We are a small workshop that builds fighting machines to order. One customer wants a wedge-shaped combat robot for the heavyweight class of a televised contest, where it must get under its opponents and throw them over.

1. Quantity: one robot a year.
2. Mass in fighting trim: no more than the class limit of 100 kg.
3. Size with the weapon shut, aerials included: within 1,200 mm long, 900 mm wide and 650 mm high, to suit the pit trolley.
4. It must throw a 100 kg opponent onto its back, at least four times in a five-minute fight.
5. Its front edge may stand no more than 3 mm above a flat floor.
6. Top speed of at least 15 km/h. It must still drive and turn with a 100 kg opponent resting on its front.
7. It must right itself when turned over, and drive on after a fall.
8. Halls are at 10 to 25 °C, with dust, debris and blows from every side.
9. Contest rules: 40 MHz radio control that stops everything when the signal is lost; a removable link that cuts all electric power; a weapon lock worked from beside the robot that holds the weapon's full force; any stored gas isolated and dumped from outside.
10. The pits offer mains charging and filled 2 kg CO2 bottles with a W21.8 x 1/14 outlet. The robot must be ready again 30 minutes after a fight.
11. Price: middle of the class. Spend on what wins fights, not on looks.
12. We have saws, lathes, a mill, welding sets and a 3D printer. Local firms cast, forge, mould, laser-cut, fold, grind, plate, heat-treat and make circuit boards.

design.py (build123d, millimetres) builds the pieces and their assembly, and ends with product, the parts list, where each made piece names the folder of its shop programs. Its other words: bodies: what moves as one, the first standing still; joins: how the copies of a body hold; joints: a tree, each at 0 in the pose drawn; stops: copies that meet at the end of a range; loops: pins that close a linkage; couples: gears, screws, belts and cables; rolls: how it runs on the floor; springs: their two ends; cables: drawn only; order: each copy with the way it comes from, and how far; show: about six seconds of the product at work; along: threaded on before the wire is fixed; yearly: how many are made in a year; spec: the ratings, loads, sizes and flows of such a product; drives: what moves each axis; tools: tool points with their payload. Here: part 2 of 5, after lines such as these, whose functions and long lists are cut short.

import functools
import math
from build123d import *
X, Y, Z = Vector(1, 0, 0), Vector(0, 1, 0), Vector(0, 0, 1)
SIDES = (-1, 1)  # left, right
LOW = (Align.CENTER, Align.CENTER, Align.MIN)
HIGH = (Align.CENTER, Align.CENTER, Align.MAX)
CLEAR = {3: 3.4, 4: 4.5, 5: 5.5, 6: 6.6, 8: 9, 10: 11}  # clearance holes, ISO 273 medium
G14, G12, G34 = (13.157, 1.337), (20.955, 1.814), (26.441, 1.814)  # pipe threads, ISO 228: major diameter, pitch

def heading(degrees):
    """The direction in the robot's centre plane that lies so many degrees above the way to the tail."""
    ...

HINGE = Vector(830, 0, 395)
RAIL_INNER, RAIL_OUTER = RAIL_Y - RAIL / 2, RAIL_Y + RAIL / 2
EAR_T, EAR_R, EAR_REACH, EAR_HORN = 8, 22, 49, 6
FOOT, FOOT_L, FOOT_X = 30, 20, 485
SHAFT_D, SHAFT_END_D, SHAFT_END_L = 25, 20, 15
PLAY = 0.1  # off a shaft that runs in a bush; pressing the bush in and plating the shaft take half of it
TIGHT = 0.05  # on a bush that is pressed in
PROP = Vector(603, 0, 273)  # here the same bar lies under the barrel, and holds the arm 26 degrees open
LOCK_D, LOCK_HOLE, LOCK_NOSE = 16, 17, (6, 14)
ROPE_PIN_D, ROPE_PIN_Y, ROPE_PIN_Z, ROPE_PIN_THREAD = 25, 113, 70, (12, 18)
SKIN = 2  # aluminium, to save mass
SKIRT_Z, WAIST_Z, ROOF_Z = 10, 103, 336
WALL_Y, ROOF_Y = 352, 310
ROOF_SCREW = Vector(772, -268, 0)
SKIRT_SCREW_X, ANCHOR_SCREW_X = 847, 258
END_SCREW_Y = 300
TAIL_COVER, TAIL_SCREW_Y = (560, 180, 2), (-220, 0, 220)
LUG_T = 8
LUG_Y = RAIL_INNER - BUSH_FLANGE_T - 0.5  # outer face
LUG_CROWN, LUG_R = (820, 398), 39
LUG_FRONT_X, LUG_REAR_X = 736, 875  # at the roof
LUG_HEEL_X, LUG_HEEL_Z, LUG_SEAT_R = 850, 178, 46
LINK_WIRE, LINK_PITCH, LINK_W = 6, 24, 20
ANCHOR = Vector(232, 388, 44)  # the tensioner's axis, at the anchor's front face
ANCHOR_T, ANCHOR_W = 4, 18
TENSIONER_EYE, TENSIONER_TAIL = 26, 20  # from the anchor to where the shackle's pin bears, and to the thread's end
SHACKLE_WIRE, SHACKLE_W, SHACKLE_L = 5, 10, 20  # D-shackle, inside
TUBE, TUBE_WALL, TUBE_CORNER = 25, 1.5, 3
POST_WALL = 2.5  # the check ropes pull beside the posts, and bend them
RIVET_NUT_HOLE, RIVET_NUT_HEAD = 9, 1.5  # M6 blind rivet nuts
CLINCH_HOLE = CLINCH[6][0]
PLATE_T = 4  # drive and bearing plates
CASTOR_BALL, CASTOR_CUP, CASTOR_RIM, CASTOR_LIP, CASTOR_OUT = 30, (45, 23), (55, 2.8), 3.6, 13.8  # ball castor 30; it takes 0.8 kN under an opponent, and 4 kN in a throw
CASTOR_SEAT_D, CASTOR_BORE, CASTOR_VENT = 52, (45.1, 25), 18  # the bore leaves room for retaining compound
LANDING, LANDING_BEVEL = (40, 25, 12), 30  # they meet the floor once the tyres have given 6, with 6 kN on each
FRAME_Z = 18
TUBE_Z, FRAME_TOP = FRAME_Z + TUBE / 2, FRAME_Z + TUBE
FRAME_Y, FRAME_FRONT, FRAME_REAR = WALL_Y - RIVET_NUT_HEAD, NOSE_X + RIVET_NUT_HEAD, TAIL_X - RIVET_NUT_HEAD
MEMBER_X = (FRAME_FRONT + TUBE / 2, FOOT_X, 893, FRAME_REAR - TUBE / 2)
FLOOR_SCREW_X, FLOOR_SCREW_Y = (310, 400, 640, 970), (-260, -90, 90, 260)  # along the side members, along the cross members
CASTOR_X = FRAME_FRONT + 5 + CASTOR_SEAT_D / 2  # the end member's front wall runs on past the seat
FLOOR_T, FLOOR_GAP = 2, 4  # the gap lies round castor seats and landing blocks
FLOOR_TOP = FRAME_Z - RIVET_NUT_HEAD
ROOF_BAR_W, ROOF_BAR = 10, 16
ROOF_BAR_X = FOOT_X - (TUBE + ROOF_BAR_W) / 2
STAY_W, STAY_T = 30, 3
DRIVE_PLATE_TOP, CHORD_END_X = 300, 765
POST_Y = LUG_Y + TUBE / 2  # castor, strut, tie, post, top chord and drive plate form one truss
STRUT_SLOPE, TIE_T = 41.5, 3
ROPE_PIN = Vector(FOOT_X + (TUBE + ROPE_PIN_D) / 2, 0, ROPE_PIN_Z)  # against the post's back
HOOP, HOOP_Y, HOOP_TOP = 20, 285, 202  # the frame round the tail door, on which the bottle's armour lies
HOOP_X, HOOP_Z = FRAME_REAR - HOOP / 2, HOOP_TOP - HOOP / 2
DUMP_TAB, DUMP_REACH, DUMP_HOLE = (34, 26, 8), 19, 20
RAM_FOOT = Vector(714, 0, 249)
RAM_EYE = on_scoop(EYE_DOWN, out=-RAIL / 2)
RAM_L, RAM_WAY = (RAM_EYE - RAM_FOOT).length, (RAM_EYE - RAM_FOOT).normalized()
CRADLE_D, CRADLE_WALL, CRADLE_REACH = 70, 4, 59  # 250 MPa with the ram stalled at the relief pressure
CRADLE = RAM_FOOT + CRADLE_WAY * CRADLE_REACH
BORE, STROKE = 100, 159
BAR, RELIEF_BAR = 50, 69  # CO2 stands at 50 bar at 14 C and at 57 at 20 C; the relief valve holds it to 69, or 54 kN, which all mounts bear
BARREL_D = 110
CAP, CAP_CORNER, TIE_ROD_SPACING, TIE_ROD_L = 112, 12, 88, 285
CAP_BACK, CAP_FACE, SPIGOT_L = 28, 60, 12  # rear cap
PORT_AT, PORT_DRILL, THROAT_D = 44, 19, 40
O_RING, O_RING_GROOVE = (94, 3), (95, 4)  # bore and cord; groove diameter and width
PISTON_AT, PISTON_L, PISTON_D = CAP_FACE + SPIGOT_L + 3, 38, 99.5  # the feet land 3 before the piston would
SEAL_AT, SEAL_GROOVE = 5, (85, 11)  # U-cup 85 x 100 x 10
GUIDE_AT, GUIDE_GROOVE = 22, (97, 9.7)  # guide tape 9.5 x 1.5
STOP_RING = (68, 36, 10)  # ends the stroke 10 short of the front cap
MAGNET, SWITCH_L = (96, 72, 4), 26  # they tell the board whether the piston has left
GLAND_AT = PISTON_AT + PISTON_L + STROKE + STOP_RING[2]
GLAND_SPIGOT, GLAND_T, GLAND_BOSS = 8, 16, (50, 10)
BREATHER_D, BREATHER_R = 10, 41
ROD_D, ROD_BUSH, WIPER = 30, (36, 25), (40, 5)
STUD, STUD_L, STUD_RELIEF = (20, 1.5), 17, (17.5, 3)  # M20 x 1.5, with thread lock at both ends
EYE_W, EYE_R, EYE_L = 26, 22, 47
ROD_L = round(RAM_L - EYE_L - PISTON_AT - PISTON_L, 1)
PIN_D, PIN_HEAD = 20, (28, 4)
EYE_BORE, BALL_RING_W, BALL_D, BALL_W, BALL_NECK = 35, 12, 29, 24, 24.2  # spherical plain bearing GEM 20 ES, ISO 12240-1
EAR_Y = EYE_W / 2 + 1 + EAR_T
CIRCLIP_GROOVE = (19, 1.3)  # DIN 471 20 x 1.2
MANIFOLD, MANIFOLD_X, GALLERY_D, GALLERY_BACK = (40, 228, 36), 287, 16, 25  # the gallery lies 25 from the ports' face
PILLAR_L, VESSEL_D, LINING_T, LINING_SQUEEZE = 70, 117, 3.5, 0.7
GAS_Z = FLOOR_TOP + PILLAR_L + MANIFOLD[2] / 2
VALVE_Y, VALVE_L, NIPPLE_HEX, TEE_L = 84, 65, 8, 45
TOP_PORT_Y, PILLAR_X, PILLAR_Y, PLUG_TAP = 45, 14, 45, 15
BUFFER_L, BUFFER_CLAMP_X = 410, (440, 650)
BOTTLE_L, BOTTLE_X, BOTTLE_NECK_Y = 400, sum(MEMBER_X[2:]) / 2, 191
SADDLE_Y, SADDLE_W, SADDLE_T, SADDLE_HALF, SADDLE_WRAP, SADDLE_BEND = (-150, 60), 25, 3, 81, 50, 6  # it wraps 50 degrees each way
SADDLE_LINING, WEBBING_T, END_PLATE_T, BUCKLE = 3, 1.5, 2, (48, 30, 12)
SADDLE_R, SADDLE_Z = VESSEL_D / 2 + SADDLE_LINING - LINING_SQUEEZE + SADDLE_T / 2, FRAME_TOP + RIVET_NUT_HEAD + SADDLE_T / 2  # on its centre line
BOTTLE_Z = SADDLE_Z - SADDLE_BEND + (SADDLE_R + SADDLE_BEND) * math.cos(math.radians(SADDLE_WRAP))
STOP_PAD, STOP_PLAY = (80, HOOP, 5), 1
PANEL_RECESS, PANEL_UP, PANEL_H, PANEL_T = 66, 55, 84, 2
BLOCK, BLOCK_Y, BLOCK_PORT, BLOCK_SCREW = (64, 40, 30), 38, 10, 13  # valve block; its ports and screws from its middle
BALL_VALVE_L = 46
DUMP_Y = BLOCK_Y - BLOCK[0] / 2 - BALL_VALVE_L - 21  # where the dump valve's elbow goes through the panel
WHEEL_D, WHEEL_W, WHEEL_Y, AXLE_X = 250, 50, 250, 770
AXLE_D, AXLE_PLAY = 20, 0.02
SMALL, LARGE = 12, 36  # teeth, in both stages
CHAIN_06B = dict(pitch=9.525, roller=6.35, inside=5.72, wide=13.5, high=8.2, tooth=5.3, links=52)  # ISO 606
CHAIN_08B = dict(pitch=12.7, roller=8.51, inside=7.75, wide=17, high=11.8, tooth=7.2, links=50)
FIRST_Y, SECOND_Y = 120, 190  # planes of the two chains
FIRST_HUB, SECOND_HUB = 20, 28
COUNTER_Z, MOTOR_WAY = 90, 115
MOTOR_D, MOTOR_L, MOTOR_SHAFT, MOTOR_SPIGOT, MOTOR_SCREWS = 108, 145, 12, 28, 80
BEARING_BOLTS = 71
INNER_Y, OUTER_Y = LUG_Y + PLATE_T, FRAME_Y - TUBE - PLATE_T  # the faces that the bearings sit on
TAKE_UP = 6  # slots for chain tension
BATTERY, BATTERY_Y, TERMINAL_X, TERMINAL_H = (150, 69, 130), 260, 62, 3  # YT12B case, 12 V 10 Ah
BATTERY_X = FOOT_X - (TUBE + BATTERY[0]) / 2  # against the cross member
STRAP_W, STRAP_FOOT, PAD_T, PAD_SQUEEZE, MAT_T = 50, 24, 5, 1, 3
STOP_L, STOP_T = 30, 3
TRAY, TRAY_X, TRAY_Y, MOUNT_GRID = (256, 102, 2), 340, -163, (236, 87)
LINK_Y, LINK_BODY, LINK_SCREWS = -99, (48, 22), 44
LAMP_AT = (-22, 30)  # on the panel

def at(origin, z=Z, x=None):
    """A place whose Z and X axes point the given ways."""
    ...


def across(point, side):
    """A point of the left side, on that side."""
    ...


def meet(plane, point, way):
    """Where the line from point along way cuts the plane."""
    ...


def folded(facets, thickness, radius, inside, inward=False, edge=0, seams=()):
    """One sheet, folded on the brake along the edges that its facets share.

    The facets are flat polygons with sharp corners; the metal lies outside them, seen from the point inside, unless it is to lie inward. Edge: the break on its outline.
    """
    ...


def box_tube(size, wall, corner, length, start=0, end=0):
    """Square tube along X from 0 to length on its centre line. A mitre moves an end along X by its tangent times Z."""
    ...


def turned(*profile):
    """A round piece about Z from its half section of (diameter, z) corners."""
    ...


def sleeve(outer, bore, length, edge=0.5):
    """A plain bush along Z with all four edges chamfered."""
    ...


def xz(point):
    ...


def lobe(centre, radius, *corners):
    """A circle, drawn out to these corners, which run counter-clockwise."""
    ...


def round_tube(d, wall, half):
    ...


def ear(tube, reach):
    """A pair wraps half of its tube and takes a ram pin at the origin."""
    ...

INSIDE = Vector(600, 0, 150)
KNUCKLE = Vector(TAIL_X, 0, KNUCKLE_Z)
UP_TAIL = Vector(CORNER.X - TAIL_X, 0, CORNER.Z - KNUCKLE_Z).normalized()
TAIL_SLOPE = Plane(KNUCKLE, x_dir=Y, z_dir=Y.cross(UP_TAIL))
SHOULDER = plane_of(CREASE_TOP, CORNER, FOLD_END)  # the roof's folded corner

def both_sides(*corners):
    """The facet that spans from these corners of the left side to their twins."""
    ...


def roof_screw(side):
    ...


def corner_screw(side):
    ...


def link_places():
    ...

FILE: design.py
def make_pit_chain():
    r, half = (LINK_W - LINK_WIRE) / 2, (LINK_PITCH + 2 * LINK_WIRE - LINK_W) / 2
    with BuildPart() as link:
        with BuildLine() as path:
            Line((-half, r), (half, r))
            ThreePointArc((half, r), (half + r, 0), (half, -r))
            Line((half, -r), (-half, -r))
            ThreePointArc((-half, -r), (-half - r, 0), (-half, r))
        with BuildSketch(Plane((-half, r, 0), z_dir=X)):
            Circle(LINK_WIRE / 2)
        sweep(path=path.line)
    return Part([place * link.part.solid() for place in link_places()])


def make_tensioner():
    """A bought M6 eye bolt; its shank runs along Z from the anchor's front face."""
    ring, wire = 7, 5
    middle = ring - wire / 2 - 0.15 - TENSIONER_EYE
    with BuildPart() as bolt:
        with Locations(at((0, 0, middle), Y)):
            Torus(ring, wire / 2)
        add(turned((0, middle + ring), (4, middle + ring), (6, middle + ring + 4), (6, TENSIONER_TAIL - 0.6), (4.8, TENSIONER_TAIL), (0, TENSIONER_TAIL)))
    return bolt.part


def make_shackle():
    """Its pin lies along Z; the bow points to -X."""
    half, far = (SHACKLE_W + SHACKLE_WIRE) / 2, SHACKLE_L + SHACKLE_WIRE / 2 - SHACKLE_W / 2
    with BuildPart() as shackle:
        with BuildLine(Plane.XZ) as bow:
            Line((0, half), (-far, half))
            ThreePointArc((-far, half), (-far - half, 0), (-far, -half))
            Line((-far, -half), (0, -half))
        with BuildSketch(Plane((0, 0, half), z_dir=X)):
            Circle(SHACKLE_WIRE / 2 - 0.1)
        sweep(path=bow.line)
        with Locations((0, 0, half), (0, 0, -half)):
            Cylinder(SHACKLE_WIRE, SHACKLE_WIRE)
        Hole(SHACKLE_WIRE / 2 + 0.05)
    return shackle.part


def make_shackle_pin():
    """A quick-release pin."""
    end = SHACKLE_W / 2 + SHACKLE_WIRE
    with BuildPart() as pin:
        add(turned((0, -end - 4), (SHACKLE_WIRE - 1, -end - 4), (SHACKLE_WIRE, -end - 3), (SHACKLE_WIRE, end), (9, end), (9, end + 2), (0, end + 2)))
        with BuildSketch(Plane.XZ):  # the thumb piece
            with Locations((0, end + 5)):
                Circle(4.5)
                Circle(1.2, mode=Mode.SUBTRACT)
        extrude(amount=1.5, both=True)
    return pin.part


def anchor(side):
    """An angle on the skirt, whose upstand takes the chain's tensioner."""
    root, low, high = WALL_Y + SKIN + ANCHOR_T, TUBE_Z - ANCHOR_W / 2, TUBE_Z + ANCHOR_W / 2
    back, r = ANCHOR.X + ANCHOR_T, ANCHOR_W / 2
    foot = [Vector(x, side * root, z) for x, z in ((back, low), (back, high), (ANCHOR_SCREW_X + 14, high), (ANCHOR_SCREW_X + 14, low))]
    upstand = [Vector(back, side * y, z) for y, z in ((root, low), (ANCHOR.Y - r, low), (ANCHOR.Y + r, ANCHOR.Z - r), (ANCHOR.Y + r, ANCHOR.Z + r), (ANCHOR.Y - r, ANCHOR.Z + r), (ANCHOR.Y - r - 4, high), (root, high))]
    with BuildPart() as angle:
        add(folded([foot, upstand], ANCHOR_T, ANCHOR_T, inside=Vector(ANCHOR_SCREW_X, side * ANCHOR.Y, TUBE_Z)))
        with Locations(at((ANCHOR_SCREW_X, side * root, TUBE_Z), Y), at((back, side * ANCHOR.Y, ANCHOR.Z), X)):
            Cylinder(CLEAR[6] / 2, 3 * ANCHOR_T, mode=Mode.SUBTRACT)
    return angle.part


def make_left_anchor():
    return anchor(-1)


def make_right_anchor():
    return anchor(1)


# ================================================================ drive layout
def pitch_radius(chain, teeth):
    return chain["pitch"] / 2 / math.sin(math.pi / teeth)


def centres(chain):
    """The distance between the sprockets at which the chain closes."""
    step, distance = pitch_radius(chain, LARGE) - pitch_radius(chain, SMALL), 150
    for _ in range(20):
        a = math.asin(step / distance)
        distance = (chain["links"] - LARGE * (0.5 + a / math.pi) - SMALL * (0.5 - a / math.pi)) * chain["pitch"] / 2 / math.cos(a)
    return distance


AXLE = Vector(AXLE_X, 0, WHEEL_D / 2)
AXLE_WAY = math.degrees(math.asin((AXLE.Z - COUNTER_Z) / centres(CHAIN_08B)))
COUNTER = AXLE - heading(AXLE_WAY) * centres(CHAIN_08B)
MOTOR = COUNTER + heading(MOTOR_WAY) * centres(CHAIN_06B)
MOTOR_HOLES = [MOTOR + heading(MOTOR_WAY + 90) * side * MOTOR_SCREWS / 2 for side in SIDES]
BEARING_HOLES = {name: [shaft + X * side * BEARING_BOLTS / 2 for side in SIDES] for name, shaft in (("axle", AXLE), ("counter", COUNTER))}
RATIO = (LARGE / SMALL) ** 2


# ================================================================ frame and floor
MEMBER_L = 2 * (FRAME_Y - TUBE)
PANEL = Plane(KNUCKLE + UP_TAIL * PANEL_UP - TAIL_SLOPE.z_dir * PANEL_RECESS, x_dir=Y, z_dir=TAIL_SLOPE.z_dir)  # the service panel's face
FLOOR_SCREWS = [(x, side * (FRAME_Y - TUBE / 2)) for side in SIDES for x in FLOOR_SCREW_X] + [(x, y) for x in MEMBER_X for y in FLOOR_SCREW_Y]
CASTORS = [(CASTOR_X, side * POST_Y) for side in SIDES]
CASTOR_SEAT_L = FRAME_TOP - CASTOR_OUT
TIE_L = MEMBER_X[1] - TUBE / 2 - CASTOR_X
STRUT_L = TIE_L / math.cos(math.radians(STRUT_SLOPE))
STRUT_FOOT = Vector(CASTOR_X, 0, FRAME_TOP)  # on its centre line
REST_L = RAIL_OUTER - POST_Y - TUBE / 2
CHORD_L = CHORD_END_X - FOOT_X - TUBE / 2
HOOP_POST_L, BRACE_L = HOOP_TOP - HOOP - FRAME_TOP, HOOP_X - HOOP / 2 - LUG_HEEL_X
BOTTLE_STOP_L = MEMBER_X[3] - MEMBER_X[2] + TUBE - 2 * TUBE_CORNER
LANDINGS = [(MEMBER_X[2] + (TUBE - LANDING[0]) / 2, side * (LUG_Y + PLATE_T / 2)) for side in SIDES]  # under rear member and drive plate
DUMP = Vector(MEMBER_X[2] - TUBE / 2 - DUMP_REACH, DUMP_Y, FRAME_Z + TUBE_CORNER)
CLAMP_FEET = [(x, 0) for x in BUFFER_CLAMP_X]
SADDLE_FEET = [(x, y) for y in SADDLE_Y for x in MEMBER_X[2:]]
PILLAR_FEET = [(MANIFOLD_X + PILLAR_X, side * PILLAR_Y) for side in SIDES]
STRAP_SCREW_Y = BATTERY[1] / 2 + 0.5 + STRAP_FOOT - 9
STRAP_FEET = [(BATTERY_X, side * BATTERY_Y + foot * STRAP_SCREW_Y) for side in SIDES for foot in SIDES]
STOP_X = BATTERY_X - BATTERY[0] / 2
STRAP_FEET += [(STOP_X - STOP_L + 9, side * BATTERY_Y + foot * STRAP_W / 4) for side in SIDES for foot in SIDES]
MOUNT_FEET = [(TRAY_X + i * MOUNT_GRID[0] / 2, TRAY_Y + j * MOUNT_GRID[1] / 2) for i in SIDES for j in SIDES]


def frame_tube(length, under=(), beside=(), side=1, above=(), size=TUBE):
    """A member along X, with holes for rivet nuts in its underside, in one side and in its top."""
    with BuildPart() as member:
        add(box_tube(size, TUBE_WALL, TUBE_CORNER, length))
        with Locations(*[at((x, 0, -size / 2)) for x in under], *[at((x, side * size / 2, 0), Y) for x in beside], *[at((x, 0, size / 2)) for x in above]):
            Cylinder(RIVET_NUT_HOLE / 2, 4 * TUBE_WALL, mode=Mode.SUBTRACT)
    return member.part


def along_member(*ys):
    """Places across the robot, from a cross member's left end."""
    return [MEMBER_L / 2 + y for y in ys]


def side_member(side):
    return frame_tube(FRAME_REAR - FRAME_FRONT, [x - FRAME_FRONT for x in FLOOR_SCREW_X], [x - FRAME_FRONT for x in (ANCHOR_SCREW_X, SKIRT_SCREW_X)], side)


def make_left_member():
    return side_member(-1)


def make_right_member():
    return side_member(1)


def make_cross_member():
    return frame_tube(MEMBER_L, along_member(*FLOOR_SCREW_Y))


def make_rear_member():
    return frame_tube(MEMBER_L, along_member(*FLOOR_SCREW_Y), above=along_member(*SADDLE_Y))


def make_end_member():
    with BuildPart() as member:
        add(frame_tube(MEMBER_L, along_member(*FLOOR_SCREW_Y), along_member(-END_SCREW_Y, END_SCREW_Y)))
        with Locations(*[(x, MEMBER_X[0] - CASTOR_X) for x in along_member(-POST_Y, POST_Y)]):  # the castor seats are let in here
            Hole(CASTOR_SEAT_D / 2)
    return member.part


def make_tail_member():
    return frame_tube(MEMBER_L, along_member(*FLOOR_SCREW_Y), along_member(-END_SCREW_Y, *TAIL_SCREW_Y, END_SCREW_Y), -1, along_member(*SADDLE_Y))


def make_hoop_rail():
    return frame_tube(2 * HOOP_Y, beside=[HOOP_Y + y for y in TAIL_SCREW_Y], side=-1, size=HOOP)


def make_hoop_post():
    return box_tube(HOOP, TUBE_WALL, TUBE_CORNER, HOOP_POST_L)


def make_hoop_brace():
    """It takes a blow on the tail over the bottle to the hinge lug."""
    return box_tube(HOOP, TUBE_WALL, TUBE_CORNER, BRACE_L)


def make_bottle_stop():
    return box_tube(HOOP, TUBE_WALL, TUBE_CORNER, BOTTLE_STOP_L)


def make_top_chord():
    return box_tube(TUBE, TUBE_WALL, TUBE_CORNER, CHORD_L)


def make_post():
    return box_tube(TUBE, POST_WALL, TUBE_CORNER, ROOF_Z - FRAME_TOP)


def make_foot_rest():
    """It widens the post's head under the arm's foot."""
    return box_tube(TUBE, TUBE_WALL, TUBE_CORNER, REST_L)


def make_strut():
    """It takes the throw from the post's head down to a castor, on whose seat it stands."""
    return box_tube(TUBE, TUBE_WALL, TUBE_CORNER, STRUT_L, start=STRUT_SLOPE - 90, end=STRUT_SLOPE)


def make_tie():
    """A strip that holds the castor's seat, at the origin, to the post's foot."""
    with BuildPart() as tie:
        with BuildSketch() as outline:
            Rectangle(TIE_L, TUBE, align=(Align.MIN, Align.CENTER))
            Circle(CASTOR_SEAT_D / 2, mode=Mode.SUBTRACT)
            fillet(outline.vertices().group_by(Axis.X)[0], 1)
        extrude(amount=TIE_T)
    return tie.part


def make_cradle_tube():
    return round_tube(CRADLE_D, CRADLE_WALL, INNER_Y)


def make_cradle_ear():
    return ear(CRADLE_D, CRADLE_REACH)


def make_landing_block():
    """Flat bar, bevelled at both ends so that it rides over seams; its top lies on Z = 0."""
    long, wide, high = LANDING
    sole = long / 2 - high * math.tan(math.radians(LANDING_BEVEL))
    with BuildPart() as block:
        with BuildSketch(Plane.XZ):
            Polygon((-long / 2, 0), (-sole, -high), (sole, -high), (long / 2, 0), align=None)
        extrude(amount=wide / 2, both=True)
    return block.part


def make_dump_tab():
    """It holds the dump hose's open end over a hole in the floor."""
    with BuildPart() as tab:
        with BuildSketch():
            with Locations((DUMP_REACH, 0)):
                Rectangle(*DUMP_TAB[:2], align=(Align.MAX, Align.CENTER))
            Circle(G14[0] / 2, mode=Mode.SUBTRACT)  # G1/4
        extrude(amount=DUMP_TAB[2])
    return tab.part


def make_castor_seat():
    """A cup, open downward; the castor's rim bears on its mouth at Z = 0, and the strut stands on its lid."""
    (bore, deep), d = CASTOR_BORE, CASTOR_SEAT_D
    return turned((bore + 1.2, 0), (d - 1, 0), (d, 0.5), (d, CASTOR_SEAT_L), (CASTOR_VENT, CASTOR_SEAT_L), (CASTOR_VENT, deep), (bore, deep), (bore, 0.6))


def make_castor_housing():
    """Its rim seats at Z = 0."""
    (cup, up), (rim, t), r = CASTOR_CUP, CASTOR_RIM, CASTOR_BALL / 2
    with BuildPart() as housing:
        add(turned((0, -CASTOR_LIP), (CASTOR_BALL + 2, -CASTOR_LIP), (cup, -t), (rim, -t), (rim, 0), (cup, 0), (cup, up), (0, up)))
        fillet(housing.edges().group_by(Axis.Z)[-1], 5)
        with Locations((0, 0, r - CASTOR_OUT)):
            Sphere(r + 0.1, mode=Mode.SUBTRACT)
    return housing.part


def make_castor_ball():
    with BuildPart() as ball:
        Sphere(CASTOR_BALL / 2)
    return ball.part


ROOF_BAR_SCREW = Plane(at((ROOF_BAR_X, -LUG_Y, ROOF_Z - ROOF_BAR / 2), Z, -Y).inverse() * corner_screw(-1))


def make_roof_bar():
    """Along X from the post to the flank, whose corner screw it takes."""
    with BuildPart() as bar:
        with BuildSketch(Plane.YZ):
            Rectangle(ROOF_BAR_W, ROOF_BAR)
        extrude(amount=WALL_Y - LUG_Y)
        split(bisect_by=ROOF_BAR_SCREW, keep=Keep.BOTTOM)
        with Locations(ROOF_BAR_SCREW):
            Cylinder(5 / 2, 14, align=HIGH, mode=Mode.SUBTRACT)  # M5
    return bar.part


def roof_stay(side):
    """A strip from the lug that follows the roof's fold and takes the roof screw."""
    edges = (ROOF_SCREW.X - STAY_W / 2, ROOF_SCREW.X + STAY_W / 2)
    fold = [meet(SHOULDER, Vector(x, 0, ROOF_Z), Y) for x in edges]
    facets = [[*fold, *(Vector(x, -LUG_Y, ROOF_Z) for x in edges[::-1])], [*fold, *(meet(SHOULDER, Vector(x, ROOF_SCREW.Y - 10, 0), Z) for x in edges[::-1])]]
    with BuildPart() as stay:
        add(folded([[across(p, side) for p in facet] for facet in facets], STAY_T, STAY_T, inside=INSIDE, inward=True))
        with Locations(roof_screw(side)):
            Cylinder(CLINCH_HOLE / 2, 3 * STAY_T, mode=Mode.SUBTRACT)
    return stay.part


def make_left_stay():
    return roof_stay(-1)


def make_right_stay():
    return roof_stay(1)


def make_hinge_lug():
    """It closes the ram's thrust between hinge shaft and cradle tube."""
    front, rear, heel = (LUG_FRONT_X, ROOF_Z + SKIN), (LUG_REAR_X, ROOF_Z + SKIN), (LUG_HEEL_X, LUG_HEEL_Z)
    with BuildPart() as lug:
        with BuildSketch():
            add(lobe(LUG_CROWN, LUG_R, front, rear))
            add(lobe(xz(CRADLE), LUG_SEAT_R, heel, (LUG_HEEL_X, HOOP_TOP + 2), rear, front))
            add(windows([(800, 330), (762, 286), (758, 256), (790, 248), (812, 204), (830, 204), (850, 330)]), mode=Mode.SUBTRACT)
            with Locations(xz(CRADLE)):
                Circle(CRADLE_D / 2 + 0.15, mode=Mode.SUBTRACT)
        extrude(amount=LUG_T)
        with Locations(xz(HINGE)):
            Hole(SHAFT_D / 2)
    return lug.part


def bearing_holes():
    """Round holes for the countershaft's bearing; slots for the axle's, which tension the second chain."""
    with BuildSketch() as holes:
        with Locations(*map(xz, BEARING_HOLES["counter"])):
            Circle(CLEAR[8] / 2)
        with Locations(*map(xz, BEARING_HOLES["axle"])):
            SlotCenterToCenter(TAKE_UP, CLEAR[8])
        with Locations(xz(AXLE), xz(COUNTER)):
            Circle(AXLE_D / 2 + 3)
    return holes.sketch


def windows(*outlines):
    with BuildSketch() as cut:
        for corners in outlines:
            Polygon(*corners, align=None)
        fillet(cut.vertices(), 8)
    return cut.sketch


def make_drive_plate():
    """It carries a motor, two bearings and the hinge lug, and is the rear half of the truss."""
    front, rear, top = MEMBER_X[1] + TUBE / 2, MEMBER_X[2] - TUBE / 2, DRIVE_PLATE_TOP
    with BuildPart() as plate:
        with BuildSketch():
            Polygon((front, FRAME_Z), (516, FRAME_Z), (540, 52), (584, 74), (660, 74), (730, 100), (810, 100), (860, FRAME_Z), (rear, FRAME_Z), (rear, FRAME_TOP), (LUG_HEEL_X, 150), (LUG_HEEL_X, HOOP_TOP),
                    (806, HOOP_TOP), (782, 252), (736, 252), (712, 210), (704, 172), (620, 226), (620, top), (586, top), (586, 252), (front + 8, top), (front, top), align=None)
            add(windows([(510, 262), (510, 206), (550, 238)], [(506, 116), (536, 96), (584, 124), (556, 168), (506, 164)], [(612, 138), (664, 114), (712, 128), (610, 196), (590, 174)]), mode=Mode.SUBTRACT)
            with Locations(xz(PROP)):
                Circle(LOCK_HOLE / 2, mode=Mode.SUBTRACT)
            with Locations(xz(ROPE_PIN - X * ROPE_PIN_D / 2)):
                SlotCenterToCenter(ROPE_PIN_D, ROPE_PIN_D + 0.1, mode=Mode.SUBTRACT)
            add(bearing_holes(), mode=Mode.SUBTRACT)
            with Locations(xz(COUNTER)):  # the countershaft comes up through this slot
                Rectangle(AXLE_D + 6, COUNTER_Z, align=(Align.CENTER, Align.MAX), mode=Mode.SUBTRACT)
            with Locations(*map(xz, MOTOR_HOLES)):  # the motor slides to tension the first chain
                SlotCenterToCenter(TAKE_UP, CLEAR[8], rotation=MOTOR_WAY, mode=Mode.SUBTRACT)
            with Locations(xz(MOTOR)):
                SlotCenterToCenter(TAKE_UP, MOTOR_SPIGOT + 0.5, rotation=MOTOR_WAY, mode=Mode.SUBTRACT)
            with Locations(xz(CRADLE)):
                Circle(CRADLE_D / 2 + 0.15, mode=Mode.SUBTRACT)
        extrude(amount=PLATE_T)
    return plate.part


def make_bearing_plate():
    """It stands against the side member's inner face, outside the wheel."""
    with BuildPart() as plate:
        with BuildSketch():
            Polygon((560, FRAME_Z), (582, FRAME_Z), (596, 70), (668, 76), (700, 88), (700, FRAME_Z), (726, FRAME_Z), (736, 98), (802, 98), (838, FRAME_Z), (866, FRAME_Z), (866, FRAME_TOP),
                    (820, 138), (796, 152), (738, 152), (636, 114), (590, 112), (568, 98), align=None)
            add(bearing_holes(), mode=Mode.SUBTRACT)
        extrude(amount=PLATE_T)
    return plate.part


def make_service_panel():
    """Link, lamp, gauge and hand valves sit on it, under the flap. Its two arms are welded to the hoop's braces."""
    low, high = (PANEL.from_local_coords((-(LUG_Y - LUG_T), way * PANEL_H / 2, 0)) for way in (-1, 1))
    arm = [low, high, Vector(high.X - 12, high.Y, high.Z - 12), Vector(high.X - 12, low.Y, HOOP_TOP - HOOP)]
    with BuildPart() as panel:
        add(folded([both_sides(low, high), arm, [across(p, 1) for p in arm]], PANEL_T, PANEL_T, inside=CRADLE, inward=True))
        with BuildSketch(PANEL):
            with Locations((LINK_Y, 0)):
                RectangleRounded(LINK_BODY[0] + 1, LINK_BODY[1] + 1, 1)
                with GridLocations(0, LINK_SCREWS, 1, 2):
                    Circle(CLEAR[4] / 2)
            with Locations(LAMP_AT):
                Circle(6.1)
            with Locations((BLOCK_Y + BLOCK_PORT, 0), (DUMP_Y, 0)):  # for the supply hose and the dump hose
                Circle(11)
            with Locations(*[(BLOCK_Y - BLOCK_PORT, side * BLOCK_SCREW) for side in SIDES]):
                Circle(CLEAR[6] / 2)
        extrude(amount=-PANEL_T, mode=Mode.SUBTRACT)
    return panel.part


def make_floor():
    with BuildPart() as floor:
        with BuildSketch():
            with Locations(((FRAME_FRONT + FRAME_REAR) / 2, 0)):
                Rectangle(FRAME_REAR - FRAME_FRONT, 2 * FRAME_Y)
            with Locations(*[(FRAME_FRONT, y) for _, y in CASTORS]):
                SlotCenterToCenter(2 * (CASTOR_X - FRAME_FRONT), CASTOR_SEAT_D + 2 * FLOOR_GAP, mode=Mode.SUBTRACT)
            with Locations(*LANDINGS):
                RectangleRounded(LANDING[0] + 2 * FLOOR_GAP, LANDING[1] + 2 * FLOOR_GAP, FLOOR_GAP, mode=Mode.SUBTRACT)
            with Locations((DUMP.X, DUMP.Y)):
                Circle(DUMP_HOLE / 2, mode=Mode.SUBTRACT)
            with Locations(*[(AXLE_X, side * WHEEL_Y) for side in SIDES]):
                RectangleRounded(150, WHEEL_W + 14, 10, mode=Mode.SUBTRACT)
            for size, feet in ((6, FLOOR_SCREWS + PILLAR_FEET + STRAP_FEET), (8, CLAMP_FEET), (4, MOUNT_FEET)):
                with Locations(*feet):
                    Circle(CLEAR[size] / 2 + 0.2, mode=Mode.SUBTRACT)
        extrude(amount=FLOOR_T)
    return floor.part


# ================================================================ ram
RAM = at(RAM_FOOT, RAM_WAY, Y.cross(RAM_WAY))
BARREL_L = GLAND_AT + GLAND_SPIGOT - CAP_FACE
GLAND_L = GLAND_SPIGOT + GLAND_T + GLAND_BOSS[1]
SPIGOT_D = BORE - 0.1
PIN_GRIP = 2 * EAR_Y + 1  # the ears are welded


def opening(stroke):
    """Degrees by which the arm is open at that stroke."""
    arm, base = (RAM_EYE - HINGE).length, (RAM_FOOT - HINGE).length
    shut, now = (math.acos((arm ** 2 + base ** 2 - (RAM_L + s) ** 2) / (2 * arm * base)) for s in (0, stroke))
    return math.degrees(now - shut)


SWING = opening(STROKE)  # 51 degrees
RAM_SWING = RAM_WAY.get_angle(HINGE + (RAM_EYE - HINGE).rotate(Axis.Y, SWING) - RAM_FOOT)
THRUST = BAR / 10 * math.pi * BORE ** 2 / 4  # 39 kN


def make_rear_cap():
    groove = CAP_FACE + (SPIGOT_L - O_RING_GROOVE[1]) / 2
    with BuildPart() as cap:
        with BuildSketch(Plane.XY.offset(CAP_BACK)):
            RectangleRounded(CAP, CAP, CAP_CORNER)
            with GridLocations(TIE_ROD_SPACING, TIE_ROD_SPACING, 2, 2):
                Circle(10 / 2, mode=Mode.SUBTRACT)  # M10
        extrude(amount=CAP_FACE - CAP_BACK)
        with BuildSketch(Plane.XZ):  # the foot's lug
            Circle(EAR_R)
            Rectangle(2 * EAR_R, CAP_BACK, align=(Align.CENTER, Align.MIN))
            Circle(EYE_BORE / 2, mode=Mode.SUBTRACT)
        extrude(amount=EYE_W / 2, both=True)
        add(turned((0, CAP_FACE), (SPIGOT_D, CAP_FACE), (SPIGOT_D, groove), (O_RING_GROOVE[0], groove), (O_RING_GROOVE[0], groove + O_RING_GROOVE[1]), (SPIGOT_D, groove + O_RING_GROOVE[1]),
                   (SPIGOT_D, CAP_FACE + SPIGOT_L - 1), (SPIGOT_D - 2, CAP_FACE + SPIGOT_L), (0, CAP_FACE + SPIGOT_L)))
        with Locations((0, 0, PORT_AT)):
            Cylinder(THROAT_D / 2, CAP, align=LOW, mode=Mode.SUBTRACT)
        with Locations(at((0, 0, PORT_AT), Y)):
            Cylinder(PORT_DRILL / 2, CAP, mode=Mode.SUBTRACT)
        with Locations(*[at((0, side * CAP / 2, PORT_AT), Y * side) for side in SIDES]):
            Cylinder(G12[0] / 2, 14, align=HIGH, mode=Mode.SUBTRACT)  # G1/2
    return cap.part


def make_barrel():
    """Honed and hard-anodised tube, with lead-ins for the seals."""
    return turned((BORE + 1.6, 0), (BARREL_D, 0), (BARREL_D, BARREL_L), (BORE + 1.6, BARREL_L), (BORE, BARREL_L - 2.5), (BORE, 2.5))


def make_front_cap():
    plate = GLAND_SPIGOT + GLAND_T
    with BuildPart() as cap:
        with BuildSketch(Plane.XY.offset(GLAND_SPIGOT)):
            RectangleRounded(CAP, CAP, CAP_CORNER)
            with GridLocations(TIE_ROD_SPACING, TIE_ROD_SPACING, 2, 2):
                Circle(CLEAR[10] / 2, mode=Mode.SUBTRACT)
        extrude(amount=GLAND_T)
        add(turned((0, 0), (SPIGOT_D - 2, 0), (SPIGOT_D, 1), (SPIGOT_D, plate), (GLAND_BOSS[0], plate), (GLAND_BOSS[0], GLAND_L), (0, GLAND_L)))
        add(turned((0, 0), (ROD_BUSH[0] + 1, 0), (ROD_BUSH[0], 0.5), (ROD_BUSH[0], ROD_BUSH[1]), (ROD_D + 1, ROD_BUSH[1]), (ROD_D + 1, GLAND_L - WIPER[1]), (WIPER[0], GLAND_L - WIPER[1]),
                   (WIPER[0], GLAND_L - 0.5), (WIPER[0] + 1, GLAND_L), (0, GLAND_L)), mode=Mode.SUBTRACT)
        with PolarLocations(BREATHER_R, 4):  # the rod side breathes through these
            Hole(BREATHER_D / 2)
    return cap.part


def make_piston():
    grooves = [p for start, (d, w) in ((SEAL_AT, SEAL_GROOVE), (GUIDE_AT, GUIDE_GROOVE)) for p in ((PISTON_D, start), (d, start), (d, start + w), (PISTON_D, start + w))]
    floor = PISTON_L - STUD_L - 7
    return turned((0, 0), (PISTON_D - 2, 0), (PISTON_D, 1), *grooves, (PISTON_D, PISTON_L - 1), (PISTON_D - 2, PISTON_L), (STUD[0], PISTON_L), (STUD[0], floor + 4), (STUD[0] - STUD[1], floor + 4), (STUD[0] - STUD[1], floor), (0, floor))


def make_piston_rod():
    d, half = ROD_D - PLAY, ROD_L / 2
    end = [(d, half - 2), (d - 1.5, half), (STUD_RELIEF[0], half), (STUD_RELIEF[0], half + STUD_RELIEF[1]), (STUD[0], half + STUD_RELIEF[1]), (STUD[0], half + STUD_L - 1.2), (STUD[0] - 2.4, half + STUD_L), (0, half + STUD_L)]
    return turned(*[(d, -z) for d, z in end[::-1]], *end)


def make_rod_eye():
    with BuildPart() as eye:
        with BuildSketch(Plane.XZ):
            Circle(EYE_R)
            Polygon((-EYE_R, 0), (-ROD_D / 2 - 1, -EYE_L), (ROD_D / 2 + 1, -EYE_L), (EYE_R, 0), align=None)
            Circle(EYE_BORE / 2, mode=Mode.SUBTRACT)
        extrude(amount=EYE_W / 2, both=True)
        with Locations((0, 0, -EYE_L)):
            Cylinder((STUD[0] - STUD[1]) / 2, STUD_L + 6, align=LOW, mode=Mode.SUBTRACT)
            Cylinder(STUD[0] / 2, STUD_L + 3, align=LOW, mode=Mode.SUBTRACT)
    return eye.part


def make_eye_bearing():
    """It lets the ram find its line between the two weldments."""
    outer, neck = EYE_BORE + 0.02, math.sqrt(BALL_D ** 2 - BALL_NECK ** 2) / 2
    with BuildPart() as bearing:
        with BuildSketch(Plane.XZ):
            with BuildLine():
                side = (math.sqrt(BALL_D ** 2 - BALL_RING_W ** 2) / 2, BALL_RING_W / 2)
                Polyline((PIN_D / 2, 0), (outer / 2, 0), (outer / 2, BALL_RING_W / 2 - 0.5), (outer / 2 - 0.5, BALL_RING_W / 2), side)
                RadiusArc(side, (BALL_NECK / 2, neck), -BALL_D / 2)
                Polyline((BALL_NECK / 2, neck), (BALL_NECK / 2, BALL_W / 2), (PIN_D / 2 + 0.3, BALL_W / 2), (PIN_D / 2, BALL_W / 2 - 0.3), (PIN_D / 2, 0))
            make_face()
            mirror(about=Plane.XZ)
        revolve(axis=Axis.Z)
    return bearing.part


def make_rod_bush():
    return sleeve(ROD_BUSH[0] + TIGHT, ROD_D, ROD_BUSH[1])


def flat_ring(outer, bore, thickness):
    with BuildPart() as ring:
        with BuildSketch():
            Circle(outer / 2)
            Circle(bore / 2, mode=Mode.SUBTRACT)
        extrude(amount=thickness)
    return ring.part


def make_stop_ring():
    return flat_ring(*STOP_RING)


def make_piston_magnet():
    return flat_ring(*MAGNET)


SWITCH_AT = Vector(-(BARREL_D / 2 + 3), 0).rotate(Axis.Z, 58)


def make_cylinder_switch():
    """It lies on the barrel, in a clip on the lower left tie rod."""
    with BuildPart() as switch:
        with BuildSketch():
            with Locations((-TIE_ROD_SPACING / 2, -TIE_ROD_SPACING / 2)):
                Circle(8.5)
            with Locations(SWITCH_AT):
                Rectangle(8, 14, rotation=58)
            with Locations((-TIE_ROD_SPACING / 2, -TIE_ROD_SPACING / 2)):
                Circle(10 / 2, mode=Mode.SUBTRACT)
            Circle(BARREL_D / 2, mode=Mode.SUBTRACT)
        extrude(amount=SWITCH_L / 2, both=True)
    return switch.part


def make_ram_pin():
    d, (groove, wide) = PIN_D - PLAY, CIRCLIP_GROOVE
    return turned((0, -PIN_HEAD[1]), (PIN_HEAD[0] - 2, -PIN_HEAD[1]), (PIN_HEAD[0], 1 - PIN_HEAD[1]), (PIN_HEAD[0], 0), (d, 0), (d, PIN_GRIP), (groove, PIN_GRIP), (groove, PIN_GRIP + wide),
                  (d, PIN_GRIP + wide), (d, PIN_GRIP + 4), (d - 2, PIN_GRIP + 5), (0, PIN_GRIP + 5))


def make_circlip():
    """DIN 471 20 x 1.2."""
    with BuildPart() as clip:
        with BuildSketch():
            with Locations((-0.6, 0)):
                Circle(11.6)
            with Locations((11.4, -3), (11.4, 3)):
                Circle(2.3)
                Circle(1, mode=Mode.SUBTRACT)
            Circle(CIRCLIP_GROOVE[0] / 2, mode=Mode.SUBTRACT)
            Rectangle(16, 1.2, align=(Align.MIN, Align.CENTER), mode=Mode.SUBTRACT)
        extrude(amount=1.2)
    return clip.part

def make_piston_seal():
    """A polyurethane U-cup, open toward the gas at Z = 0."""
    inner, w = SEAL_GROOVE[0], BORE - SEAL_GROOVE[0]
    return turned(*[(inner + w * f, z) for f, z in ((0.5, 4.5), (0.3, 0), (0.1, 0), (-0.08, 1.8), (0.04, 6), (0.04, 10), (0.96, 10), (0.96, 6), (1.08, 1.8), (0.9, 0), (0.7, 0))])


def make_guide_ring():
    with BuildPart() as ring:
        with BuildSketch():
            Circle(BORE / 2 - 0.03)
            Circle(GUIDE_GROOVE[0] / 2, mode=Mode.SUBTRACT)
            Rectangle(BORE, 3, align=(Align.MIN, Align.CENTER), mode=Mode.SUBTRACT)
        extrude(amount=GUIDE_GROOVE[1] - 0.2)
    return ring.part


def make_wiper():
    return turned((ROD_D + 3, 0), (WIPER[0] + 1, 0), (WIPER[0] + 1, WIPER[1]), (ROD_D + 4, WIPER[1]), (ROD_D + 1, WIPER[1] + 3), (ROD_D - 0.4, WIPER[1] + 2.5))


def make_o_ring():
    with BuildPart() as ring:
        Torus(sum(O_RING) / 2, O_RING[1] / 2)
    return ring.part


def make_tie_rod():
    return turned((0, -TIE_ROD_L), (8.8, -TIE_ROD_L), (10, 0.6 - TIE_ROD_L), (10, 0), (0, 0))


# ================================================================ gas system
PORT_X = MANIFOLD_X + GALLERY_BACK  # the manifold's rear face
VALVE_END_X = PORT_X + NIPPLE_HEX + VALVE_L
LARGE_HOSE = dict(thread=G12[0], deep=12, hexagon=27, neck=10, ferrule=26, grip=30, hose=20, bore=12, bend=18)  # SAE 100R17 DN12, 210 bar, least bend radius 90; G1/2 ends
SMALL_HOSE = dict(thread=G14[0], deep=9, hexagon=17, neck=7, ferrule=17, grip=24, hose=12, bore=6, bend=14)  # SAE 100R17 DN6, least bend radius 51; G1/4 ends
ELBOW_WAY = heading(-93)
HOSE_BOW, HOSE_BOW_WAY = Vector(550, 0, 107), heading(8)  # with 305 of hose on the left and 260 on the right, no bend falls under 90 in the ram's swing


def port(thread, deep, drill, through):
    """What drill and tap take out of a block, down from Z = 0."""
    return turned((0, 0), (thread, 0), (thread, -deep), (drill, -deep), (drill, -through), (0, -through))


def hexagon(across_flats, start, end):
    with BuildPart() as nut:
        with BuildSketch(Plane.XY.offset(start)):
            RegularPolygon(across_flats / 2, 6, major_radius=False)
        extrude(amount=end - start)
    return nut.part


def make_manifold():
    """One gallery along Y joins the buffer, both firing valves, the supply and the relief valve."""
    with BuildPart() as block:
        with Locations((GALLERY_BACK - MANIFOLD[0] / 2, 0, 0)):
            Box(*MANIFOLD)
        with Locations(at((0, 0, 0), Y)):
            Cylinder(GALLERY_D / 2, MANIFOLD[1], mode=Mode.SUBTRACT)
        for side in SIDES:
            add(at((0, side * MANIFOLD[1] / 2, 0), Y * side) * port(G12[0], PLUG_TAP, PORT_DRILL, PLUG_TAP + 4), mode=Mode.SUBTRACT)
            add(at((GALLERY_BACK, side * VALVE_Y, 0), X) * port(G12[0], 13, PORT_DRILL, GALLERY_BACK), mode=Mode.SUBTRACT)
            add(at((0, side * TOP_PORT_Y, MANIFOLD[2] / 2)) * port(G14[0], 10, 11.8, MANIFOLD[2] / 2), mode=Mode.SUBTRACT)
            add(at((PILLAR_X, side * PILLAR_Y, -MANIFOLD[2] / 2), -Z) * port(6, 12, 5, 15), mode=Mode.SUBTRACT)
        add(at((GALLERY_BACK, 0, 0), X) * port(G34[0], 15, 24.5, GALLERY_BACK), mode=Mode.SUBTRACT)
    return block.part


def make_valve_block():
    """One gallery along X joins the isolating valve, the dump valve, the gauge and the hose to the manifold."""
    middle = BLOCK[2] / 2
    with BuildPart() as block:
        Box(*BLOCK, align=LOW)
        with Locations(at((0, 0, middle), X)):
            Cylinder(4, BLOCK[0], mode=Mode.SUBTRACT)
        for side in SIDES:
            add(at((side * BLOCK[0] / 2, 0, middle), X * side) * port(G14[0], 10, 11.8, 13), mode=Mode.SUBTRACT)
            add(at((side * BLOCK_PORT, 0, middle - side * middle), Z * -side) * port(G14[0], 10, 11.8, middle), mode=Mode.SUBTRACT)
            add(at((-BLOCK_PORT, side * BLOCK_SCREW, 0), -Z) * port(6, 11, 5, 14), mode=Mode.SUBTRACT)
    return block.part


def vessel(length, neck):
    """A certified aluminium cylinder along Z, from the face of its neck."""
    r, wall = VESSEL_D / 2, 5
    with BuildPart() as bottle:
        with BuildSketch(Plane.XZ):
            with BuildLine():
                for outer, throat, base, round_off in ((r, 17, length, 22), (r - wall, neck / 2, length - 2 * wall, 22 - wall)):
                    shoulder = 14 + math.sqrt(r ** 2 - 17 ** 2)
                    Line((throat, 0), (throat, shoulder - math.sqrt(outer ** 2 - throat ** 2)))
                    RadiusArc((throat, shoulder - math.sqrt(outer ** 2 - throat ** 2)), (outer, shoulder), -outer)
                    FilletPolyline((outer, shoulder), (outer, base), (0, base), radius=round_off)
                Line((neck / 2, 0), (17, 0))
                Line((0, length), (0, length - 2 * wall))
            make_face()
        revolve(axis=Axis.Z)
    return bottle.part


def make_buffer():
    """The bottle's 3 litre cylinder again, 2.4 times what the ram sweeps, with a G3/4 adapter in its neck."""
    with BuildPart() as buffer:
        add(Pos(0, 0, 10) * vessel(BUFFER_L - 10, 19))
        add(hexagon(32, 0, 10))
        Cylinder(G34[0] / 2, 14, align=HIGH)
        Cylinder(19 / 2, 30, mode=Mode.SUBTRACT)
    return buffer.part


def make_bottle():
    """2 kg of CO2, with its hand wheel valve toward -Z and its W21.8 x 1/14 outlet along X, where its bent tube draws gas, not liquid."""
    with BuildPart() as bottle:
        add(vessel(BOTTLE_L, 19))
        add(hexagon(30, -44, 0))
        add(turned((0, -44), (12, -44), (12, -56), (44, -56), (48, -60), (48, -68), (0, -68)))
        with Locations(at((0, 0, -24), X)):
            Cylinder(21.8 / 2, 34, align=LOW)
            Cylinder(3, 34, align=LOW, mode=Mode.SUBTRACT)
        Cylinder(3, 27, align=HIGH, mode=Mode.SUBTRACT)
    return bottle.part


def make_vessel_clamp():
    """A bought hinged pipe clamp with its screw on top and an M8 boss below; the vessel lies along X."""
    r, drop = VESSEL_D / 2, GAS_Z - FLOOR_TOP
    with BuildPart() as clamp:
        with BuildSketch(Plane.YZ):
            Circle(r + 5)
            Rectangle(12, r + 17, align=(Align.CENTER, Align.MIN))
        extrude(amount=10, both=True)
        Cylinder(9, drop, align=HIGH)
        with Locations(at((0, 0, r + 12), Y)):
            Cylinder(4, 26)
        with BuildSketch(Plane.YZ):
            Circle(r + LINING_T - LINING_SQUEEZE)
            Rectangle(5, r + 7, align=(Align.CENTER, Align.MIN))
        extrude(amount=10, both=True, mode=Mode.SUBTRACT)
        with Locations((0, 0, -drop)):
            Cylinder(8 / 2, 16, align=LOW, mode=Mode.SUBTRACT)
    return clamp.part


def make_clamp_lining():
    """The clamp's rubber, which its screw squeezes by a fifth."""
    r = VESSEL_D / 2 - LINING_SQUEEZE
    with BuildPart() as lining:
        with BuildSketch(Plane.YZ):
            Circle(r + LINING_T)
            Circle(r, mode=Mode.SUBTRACT)
            Rectangle(5, VESSEL_D, align=(Align.CENTER, Align.MIN), mode=Mode.SUBTRACT)
        extrude(amount=10, both=True)
    return lining.part


def make_saddle():
    """Flat bar, slung between rear and tail member; the bottle's axis is Y."""
    foot, flat = SADDLE_Z - BOTTLE_Z, (SADDLE_R + SADDLE_BEND) * math.sin(math.radians(SADDLE_WRAP))
    with BuildPart() as saddle:
        with BuildLine(Plane.XZ) as path:
            Line((-SADDLE_HALF, foot), (-flat, foot))
            down = JernArc((-flat, foot), (1, 0), SADDLE_BEND, -SADDLE_WRAP)
            trough = JernArc(down @ 1, down % 1, SADDLE_R, 2 * SADDLE_WRAP)
            up = JernArc(trough @ 1, trough % 1, SADDLE_BEND, -SADDLE_WRAP)
            Line(up @ 1, (SADDLE_HALF, foot))
        with BuildSketch(Plane((-SADDLE_HALF, 0, foot), x_dir=Y, z_dir=X)):
            Rectangle(SADDLE_W, SADDLE_T)
        sweep(path=path.line)
        with Locations(*[(x - BOTTLE_X, 0, foot) for x in MEMBER_X[2:]]):
            Cylinder(CLEAR[6] / 2, 2 * SADDLE_T, mode=Mode.SUBTRACT)
    return saddle.part


def make_saddle_lining():
    """The strap squeezes it by a fifth."""
    wrap = SADDLE_WRAP - 4
    with BuildPart() as lining:
        with BuildSketch(Plane((0, 0, 0), x_dir=heading(-90 - wrap), z_dir=heading(-wrap))):
            with Locations((SADDLE_R - (SADDLE_T + SADDLE_LINING) / 2, 0)):
                Rectangle(SADDLE_LINING, SADDLE_W)
        revolve(axis=Axis((0, 0, 0), -Y), revolution_arc=2 * wrap)
    return lining.part


def make_bottle_strap():
    """Two lengths of webbing on steel end plates; their over-centre buckle faces the tail door."""
    r, foot = VESSEL_D / 2, SADDLE_Z + SADDLE_T / 2 - BOTTLE_Z
    with BuildPart() as strap:
        with BuildSketch(Plane.XZ):
            with Locations((0, foot)):
                Rectangle(2 * SADDLE_HALF, END_PLATE_T, align=(Align.CENTER, Align.MIN))
            for radius, mode in ((r + WEBBING_T, Mode.ADD), (r, Mode.SUBTRACT)):
                add(arch(radius, foot), mode=mode)
        extrude(amount=SADDLE_W / 2, both=True)
        with Locations(at(heading(35) * (r + WEBBING_T / 2), heading(35), heading(125))):
            Box(*BUCKLE, align=LOW)
        with Locations(*[(x - BOTTLE_X, 0, foot) for x in MEMBER_X[2:]]):
            Cylinder(CLEAR[6] / 2, 2 * END_PLATE_T, mode=Mode.SUBTRACT)
    return strap.part


def arch(radius, foot):
    with BuildSketch() as outline:
        with BuildLine():
            ThreePointArc((radius, 0), (0, radius), (-radius, 0))
            Polyline((-radius, 0), (-radius, foot), (radius, foot), (radius, 0))
        make_face()
    return outline.sketch


def make_stop_pad():
    with BuildPart() as pad:
        with BuildSketch():
            RectangleRounded(*STOP_PAD[:2], 3)
        extrude(amount=STOP_PAD[2])
    return pad.part


def coil(place):
    """A solenoid coil on its stem, with a DIN 43650 plug toward -X."""
    with BuildPart() as block:
        with Locations(place):
            Cylinder(7, 54, align=LOW)
        with BuildSketch(Plane(place).offset(8)):
            RectangleRounded(38, 32, 5)
        extrude(amount=40)
        with Locations(place * Pos(-26, 0, 30)):
            Box(16, 26, 26)
    return block.part


def make_firing_valve():
    """Normally shut, G1/2 at both ends; the gas runs along Z, the coil stands along X."""
    with BuildPart() as valve:
        add(hexagon(30, 0, VALVE_L))
        with Locations((6, 0, VALVE_L / 2)):
            Box(32, 34, 34)
        add(coil(at((18, 0, VALVE_L / 2), X, Z)))
        add(port(G12[0], 13, 12, 22).mirror(Plane.XY), mode=Mode.SUBTRACT)
        add(Pos(0, 0, VALVE_L) * port(G12[0], 13, 12, 22), mode=Mode.SUBTRACT)
    return valve.part


def make_vent_valve():
    """Normally open, so that the ram is empty whenever the power is off; a G1/4 stud below, and the exhaust toward -X."""
    with BuildPart() as valve:
        Cylinder(G14[0] / 2, 9, align=HIGH)
        add(hexagon(22, 0, 24))
        add(coil(Pos(0, 0, 20)))
        Cylinder(3, 18, mode=Mode.SUBTRACT)
        with Locations(at((-4, 0, 15), -X)):
            Cylinder(3, 12, align=LOW, mode=Mode.SUBTRACT)
    return valve.part


def nipple(orifice):
    with BuildPart() as fitting:
        add(hexagon(24, 0, NIPPLE_HEX))
        with Locations((0, 0, NIPPLE_HEX / 2)):
            Cylinder(G12[0] / 2, NIPPLE_HEX + 24)
        Hole(orifice / 2)
    return fitting.part


def make_tee():
    """G1/2 stud and socket in the run, a G1/4 socket toward X."""
    with BuildPart() as tee:
        Cylinder(G12[0] / 2, 12, align=HIGH)
        add(hexagon(27, 0, TEE_L))
        with Locations(at((0, 0, 20), X)):
            Cylinder(10, 20, align=LOW)
        Hole(7)
        add(Pos(0, 0, TEE_L) * port(G12[0], 13, 14, 14), mode=Mode.SUBTRACT)
        add(at((20, 0, 20), X) * port(G14[0], 10, 8, 20), mode=Mode.SUBTRACT)
    return tee.part


def make_plug():
    """DIN 908 G1/2."""
    with BuildPart() as plug:
        add(turned((0, -12), (G12[0], -12), (G12[0], 0), (26, 0), (26, 4), (0, 4)))
        add(hexagon(10, -4, 4), mode=Mode.SUBTRACT)
    return plug.part


def make_relief_valve():
    with BuildPart() as valve:
        add(turned((0, -9), (G14[0], -9), (G14[0], 0), (18, 0), (18, 36), (12, 40), (12, 46), (0, 46)))
        add(hexagon(19, 0, 9))
        Cylinder(3, 18, mode=Mode.SUBTRACT)
        with Locations(at((0, 0, 20), X)):
            Cylinder(3, 20, mode=Mode.SUBTRACT)
    return valve.part


def make_gauge():
    with BuildPart() as gauge:
        add(turned((3, -9), (G14[0], -9), (G14[0], 8), (38, 8), (40, 10), (40, 30), (36, 30), (36, 28), (0, 28), (0, 0), (3, 0)))
        add(hexagon(14, 0, 8))
    return gauge.part


def make_ball_valve():
    """G1/4 stud below Z = 0 and socket above; the stem stands along X."""
    with BuildPart() as valve:
        Cylinder(G14[0] / 2, 9, align=HIGH)
        add(hexagon(22, 0, BALL_VALVE_L))
        Hole(3.5)
        add(Pos(0, 0, BALL_VALVE_L) * port(G14[0], 10, 7, 11), mode=Mode.SUBTRACT)
        with Locations(at((0, 0, BALL_VALVE_L / 2), X)):
            Cylinder(6, 17, align=LOW)
            Sphere(6.1, mode=Mode.SUBTRACT)
            Cylinder(2.55, 17, align=LOW, mode=Mode.SUBTRACT)
        with Locations((14, 6, BALL_VALVE_L / 2 + 6)):  # the handle stops on this lug, open and shut
            Box(16, 6, 6)
    return valve.part


def make_valve_handle():
    """Ball, stem and T handle; the ball's way and the handle lie along X."""
    with BuildPart() as handle:
        Sphere(6)
        Cylinder(2.5, 18, align=LOW)
        with Locations(at((0, 0, 0), X)):
            Cylinder(3.5, 14, mode=Mode.SUBTRACT)
        with BuildSketch(Plane.XY.offset(17.2)):
            Circle(4)
            SlotOverall(40, 6)
        extrude(amount=10)
    return handle.part


def ferrule(size):
    """The crimped sleeve of a hose end, along Z; the hose lies in its mouth."""
    return turned((size["bore"], 0), (size["ferrule"] - 3, 0), (size["ferrule"], 2), (size["ferrule"], size["grip"]), (size["hose"] + 0.4, size["grip"]), (size["hose"] + 0.4, size["grip"] - 3), (size["bore"], size["grip"] - 3))


def hose_end(size, elbow=False):
    """A swaged hose end with a swivel stud below Z = 0; an elbow turns toward X."""
    neck, bend = size["neck"], size["bend"]
    with BuildPart() as end:
        Cylinder(size["thread"] / 2, size["deep"], align=HIGH)
        add(hexagon(size["hexagon"], 0, neck))
        Hole(size["bore"] / 2)
        if elbow:
            with BuildSketch(Plane.XY.offset(neck)):
                Circle(size["bore"] / 2 + 2.5)
                Circle(size["bore"] / 2, mode=Mode.SUBTRACT)
            revolve(axis=Axis((bend, 0, neck), Y), revolution_arc=90)
        add((at((bend, 0, neck + bend), X) if elbow else Pos(0, 0, neck)) * ferrule(size))
    return end.part


def hose_mouth(place, size, elbow=False):
    """Where the hose leaves a hose end at that place, and which way."""
    plane, out = Plane(place), size["grip"] - 3
    if elbow:
        return plane.from_local_coords((size["bend"] + out, 0, size["neck"] + size["bend"])), plane.x_dir
    return plane.from_local_coords((0, 0, size["neck"] + out)), plane.z_dir


def make_bottle_union():
    """The hose end for the bottle's W21.8 x 1/14 outlet."""
    with BuildPart() as union:
        add(hexagon(30, -12, SMALL_HOSE["neck"]))
        Cylinder(21.8 / 2, 12, align=HIGH, mode=Mode.SUBTRACT)
        Hole(SMALL_HOSE["bore"] / 2)
        add(Pos(0, 0, SMALL_HOSE["neck"]) * ferrule(SMALL_HOSE))
    return union.part


# ================================================================ drive
KEY_WAY = 45  # the heading of the countershaft's keys
AXLE_START, COUNTER_START, SHAFT_END = INNER_Y + 2, FIRST_Y - 4, OUTER_Y - 2
WHEEL_HUB = (SECOND_Y - CHAIN_08B["tooth"] / 2 + SECOND_HUB, WHEEL_Y + WHEEL_W / 2 + 5)  # it butts on the sprocket's hub
FIRST_KEY_Y, SECOND_KEY_Y = FIRST_Y + 8, SECOND_Y + 10
SHORT_KEY, LONG_KEY, MOTOR_KEY = 20, 40, (4, 16, 2.5)  # the motor's: width, length, depth in the shaft


def chain_run(chain, first, second, way):
    """The pins of a chain from the countershaft's sprocket to one that lies at that heading, and the heading of a tooth gap on that one."""
    r1, r2, distance, pitch = pitch_radius(chain, first), pitch_radius(chain, second), centres(chain), chain["pitch"]
    a = math.degrees(math.asin((r1 - r2) / distance))
    run, wrap = distance * math.cos(math.radians(a)) / pitch, second * (0.5 - a / 180)
    start, pins = (90 - a + way - KEY_WAY) * first / 360 % 1, []
    for k in range(chain["links"]):
        s = k + start
        if s < run:
            pin = heading(90 - a) * r1 + heading(-a) * s * pitch
        elif s < run + wrap:
            pin = X * distance + heading(90 - a - (s - run) * 360 / second) * r2
        elif s < 2 * run + wrap:
            pin = X * distance + heading(a - 90) * r2 - heading(a) * (s - run - wrap) * pitch
        else:
            pin = heading(a - 90 - (s - 2 * run - wrap) * 360 / first) * r1
        pins.append(Vector(xz(pin)))
    return pins, way + 90 - a - (start - run) * 360 / second


FIRST_PINS, MOTOR_KEY_WAY = chain_run(CHAIN_06B, LARGE, SMALL, MOTOR_WAY)
SECOND_PINS, AXLE_KEY_WAY = chain_run(CHAIN_08B, SMALL, LARGE, AXLE_WAY)


def roller_chain(chain, pins):
    """A closed chain: rollers, with an inner and an outer pair of plates in turn."""
    plate = (chain["wide"] - chain["inside"]) / 4 - 0.5
    links = []
    for inner in (True, False):
        with BuildPart() as link:
            gap = chain["inside"] + (0 if inner else 2 * plate + 0.2)
            with BuildSketch(Plane.XY.offset(gap / 2), Plane.XY.offset(-gap / 2 - plate)):
                SlotCenterToCenter(chain["pitch"], chain["high"])
            extrude(amount=plate)
            with GridLocations(chain["pitch"], 0, 2, 1):
                if inner:
                    Cylinder(chain["roller"] / 2, gap)
                    Hole(chain["roller"] / 4 + 0.05)
                else:
                    Cylinder(chain["roller"] / 4, chain["wide"])
        links.append(link.part.solid())
    return Part([at((a + b) / 2, Z, b - a) * links[k % 2] for k, (a, b) in enumerate(zip(pins, pins[1:] + pins[:1]))])


def make_first_chain():
    return roller_chain(CHAIN_06B, FIRST_PINS)
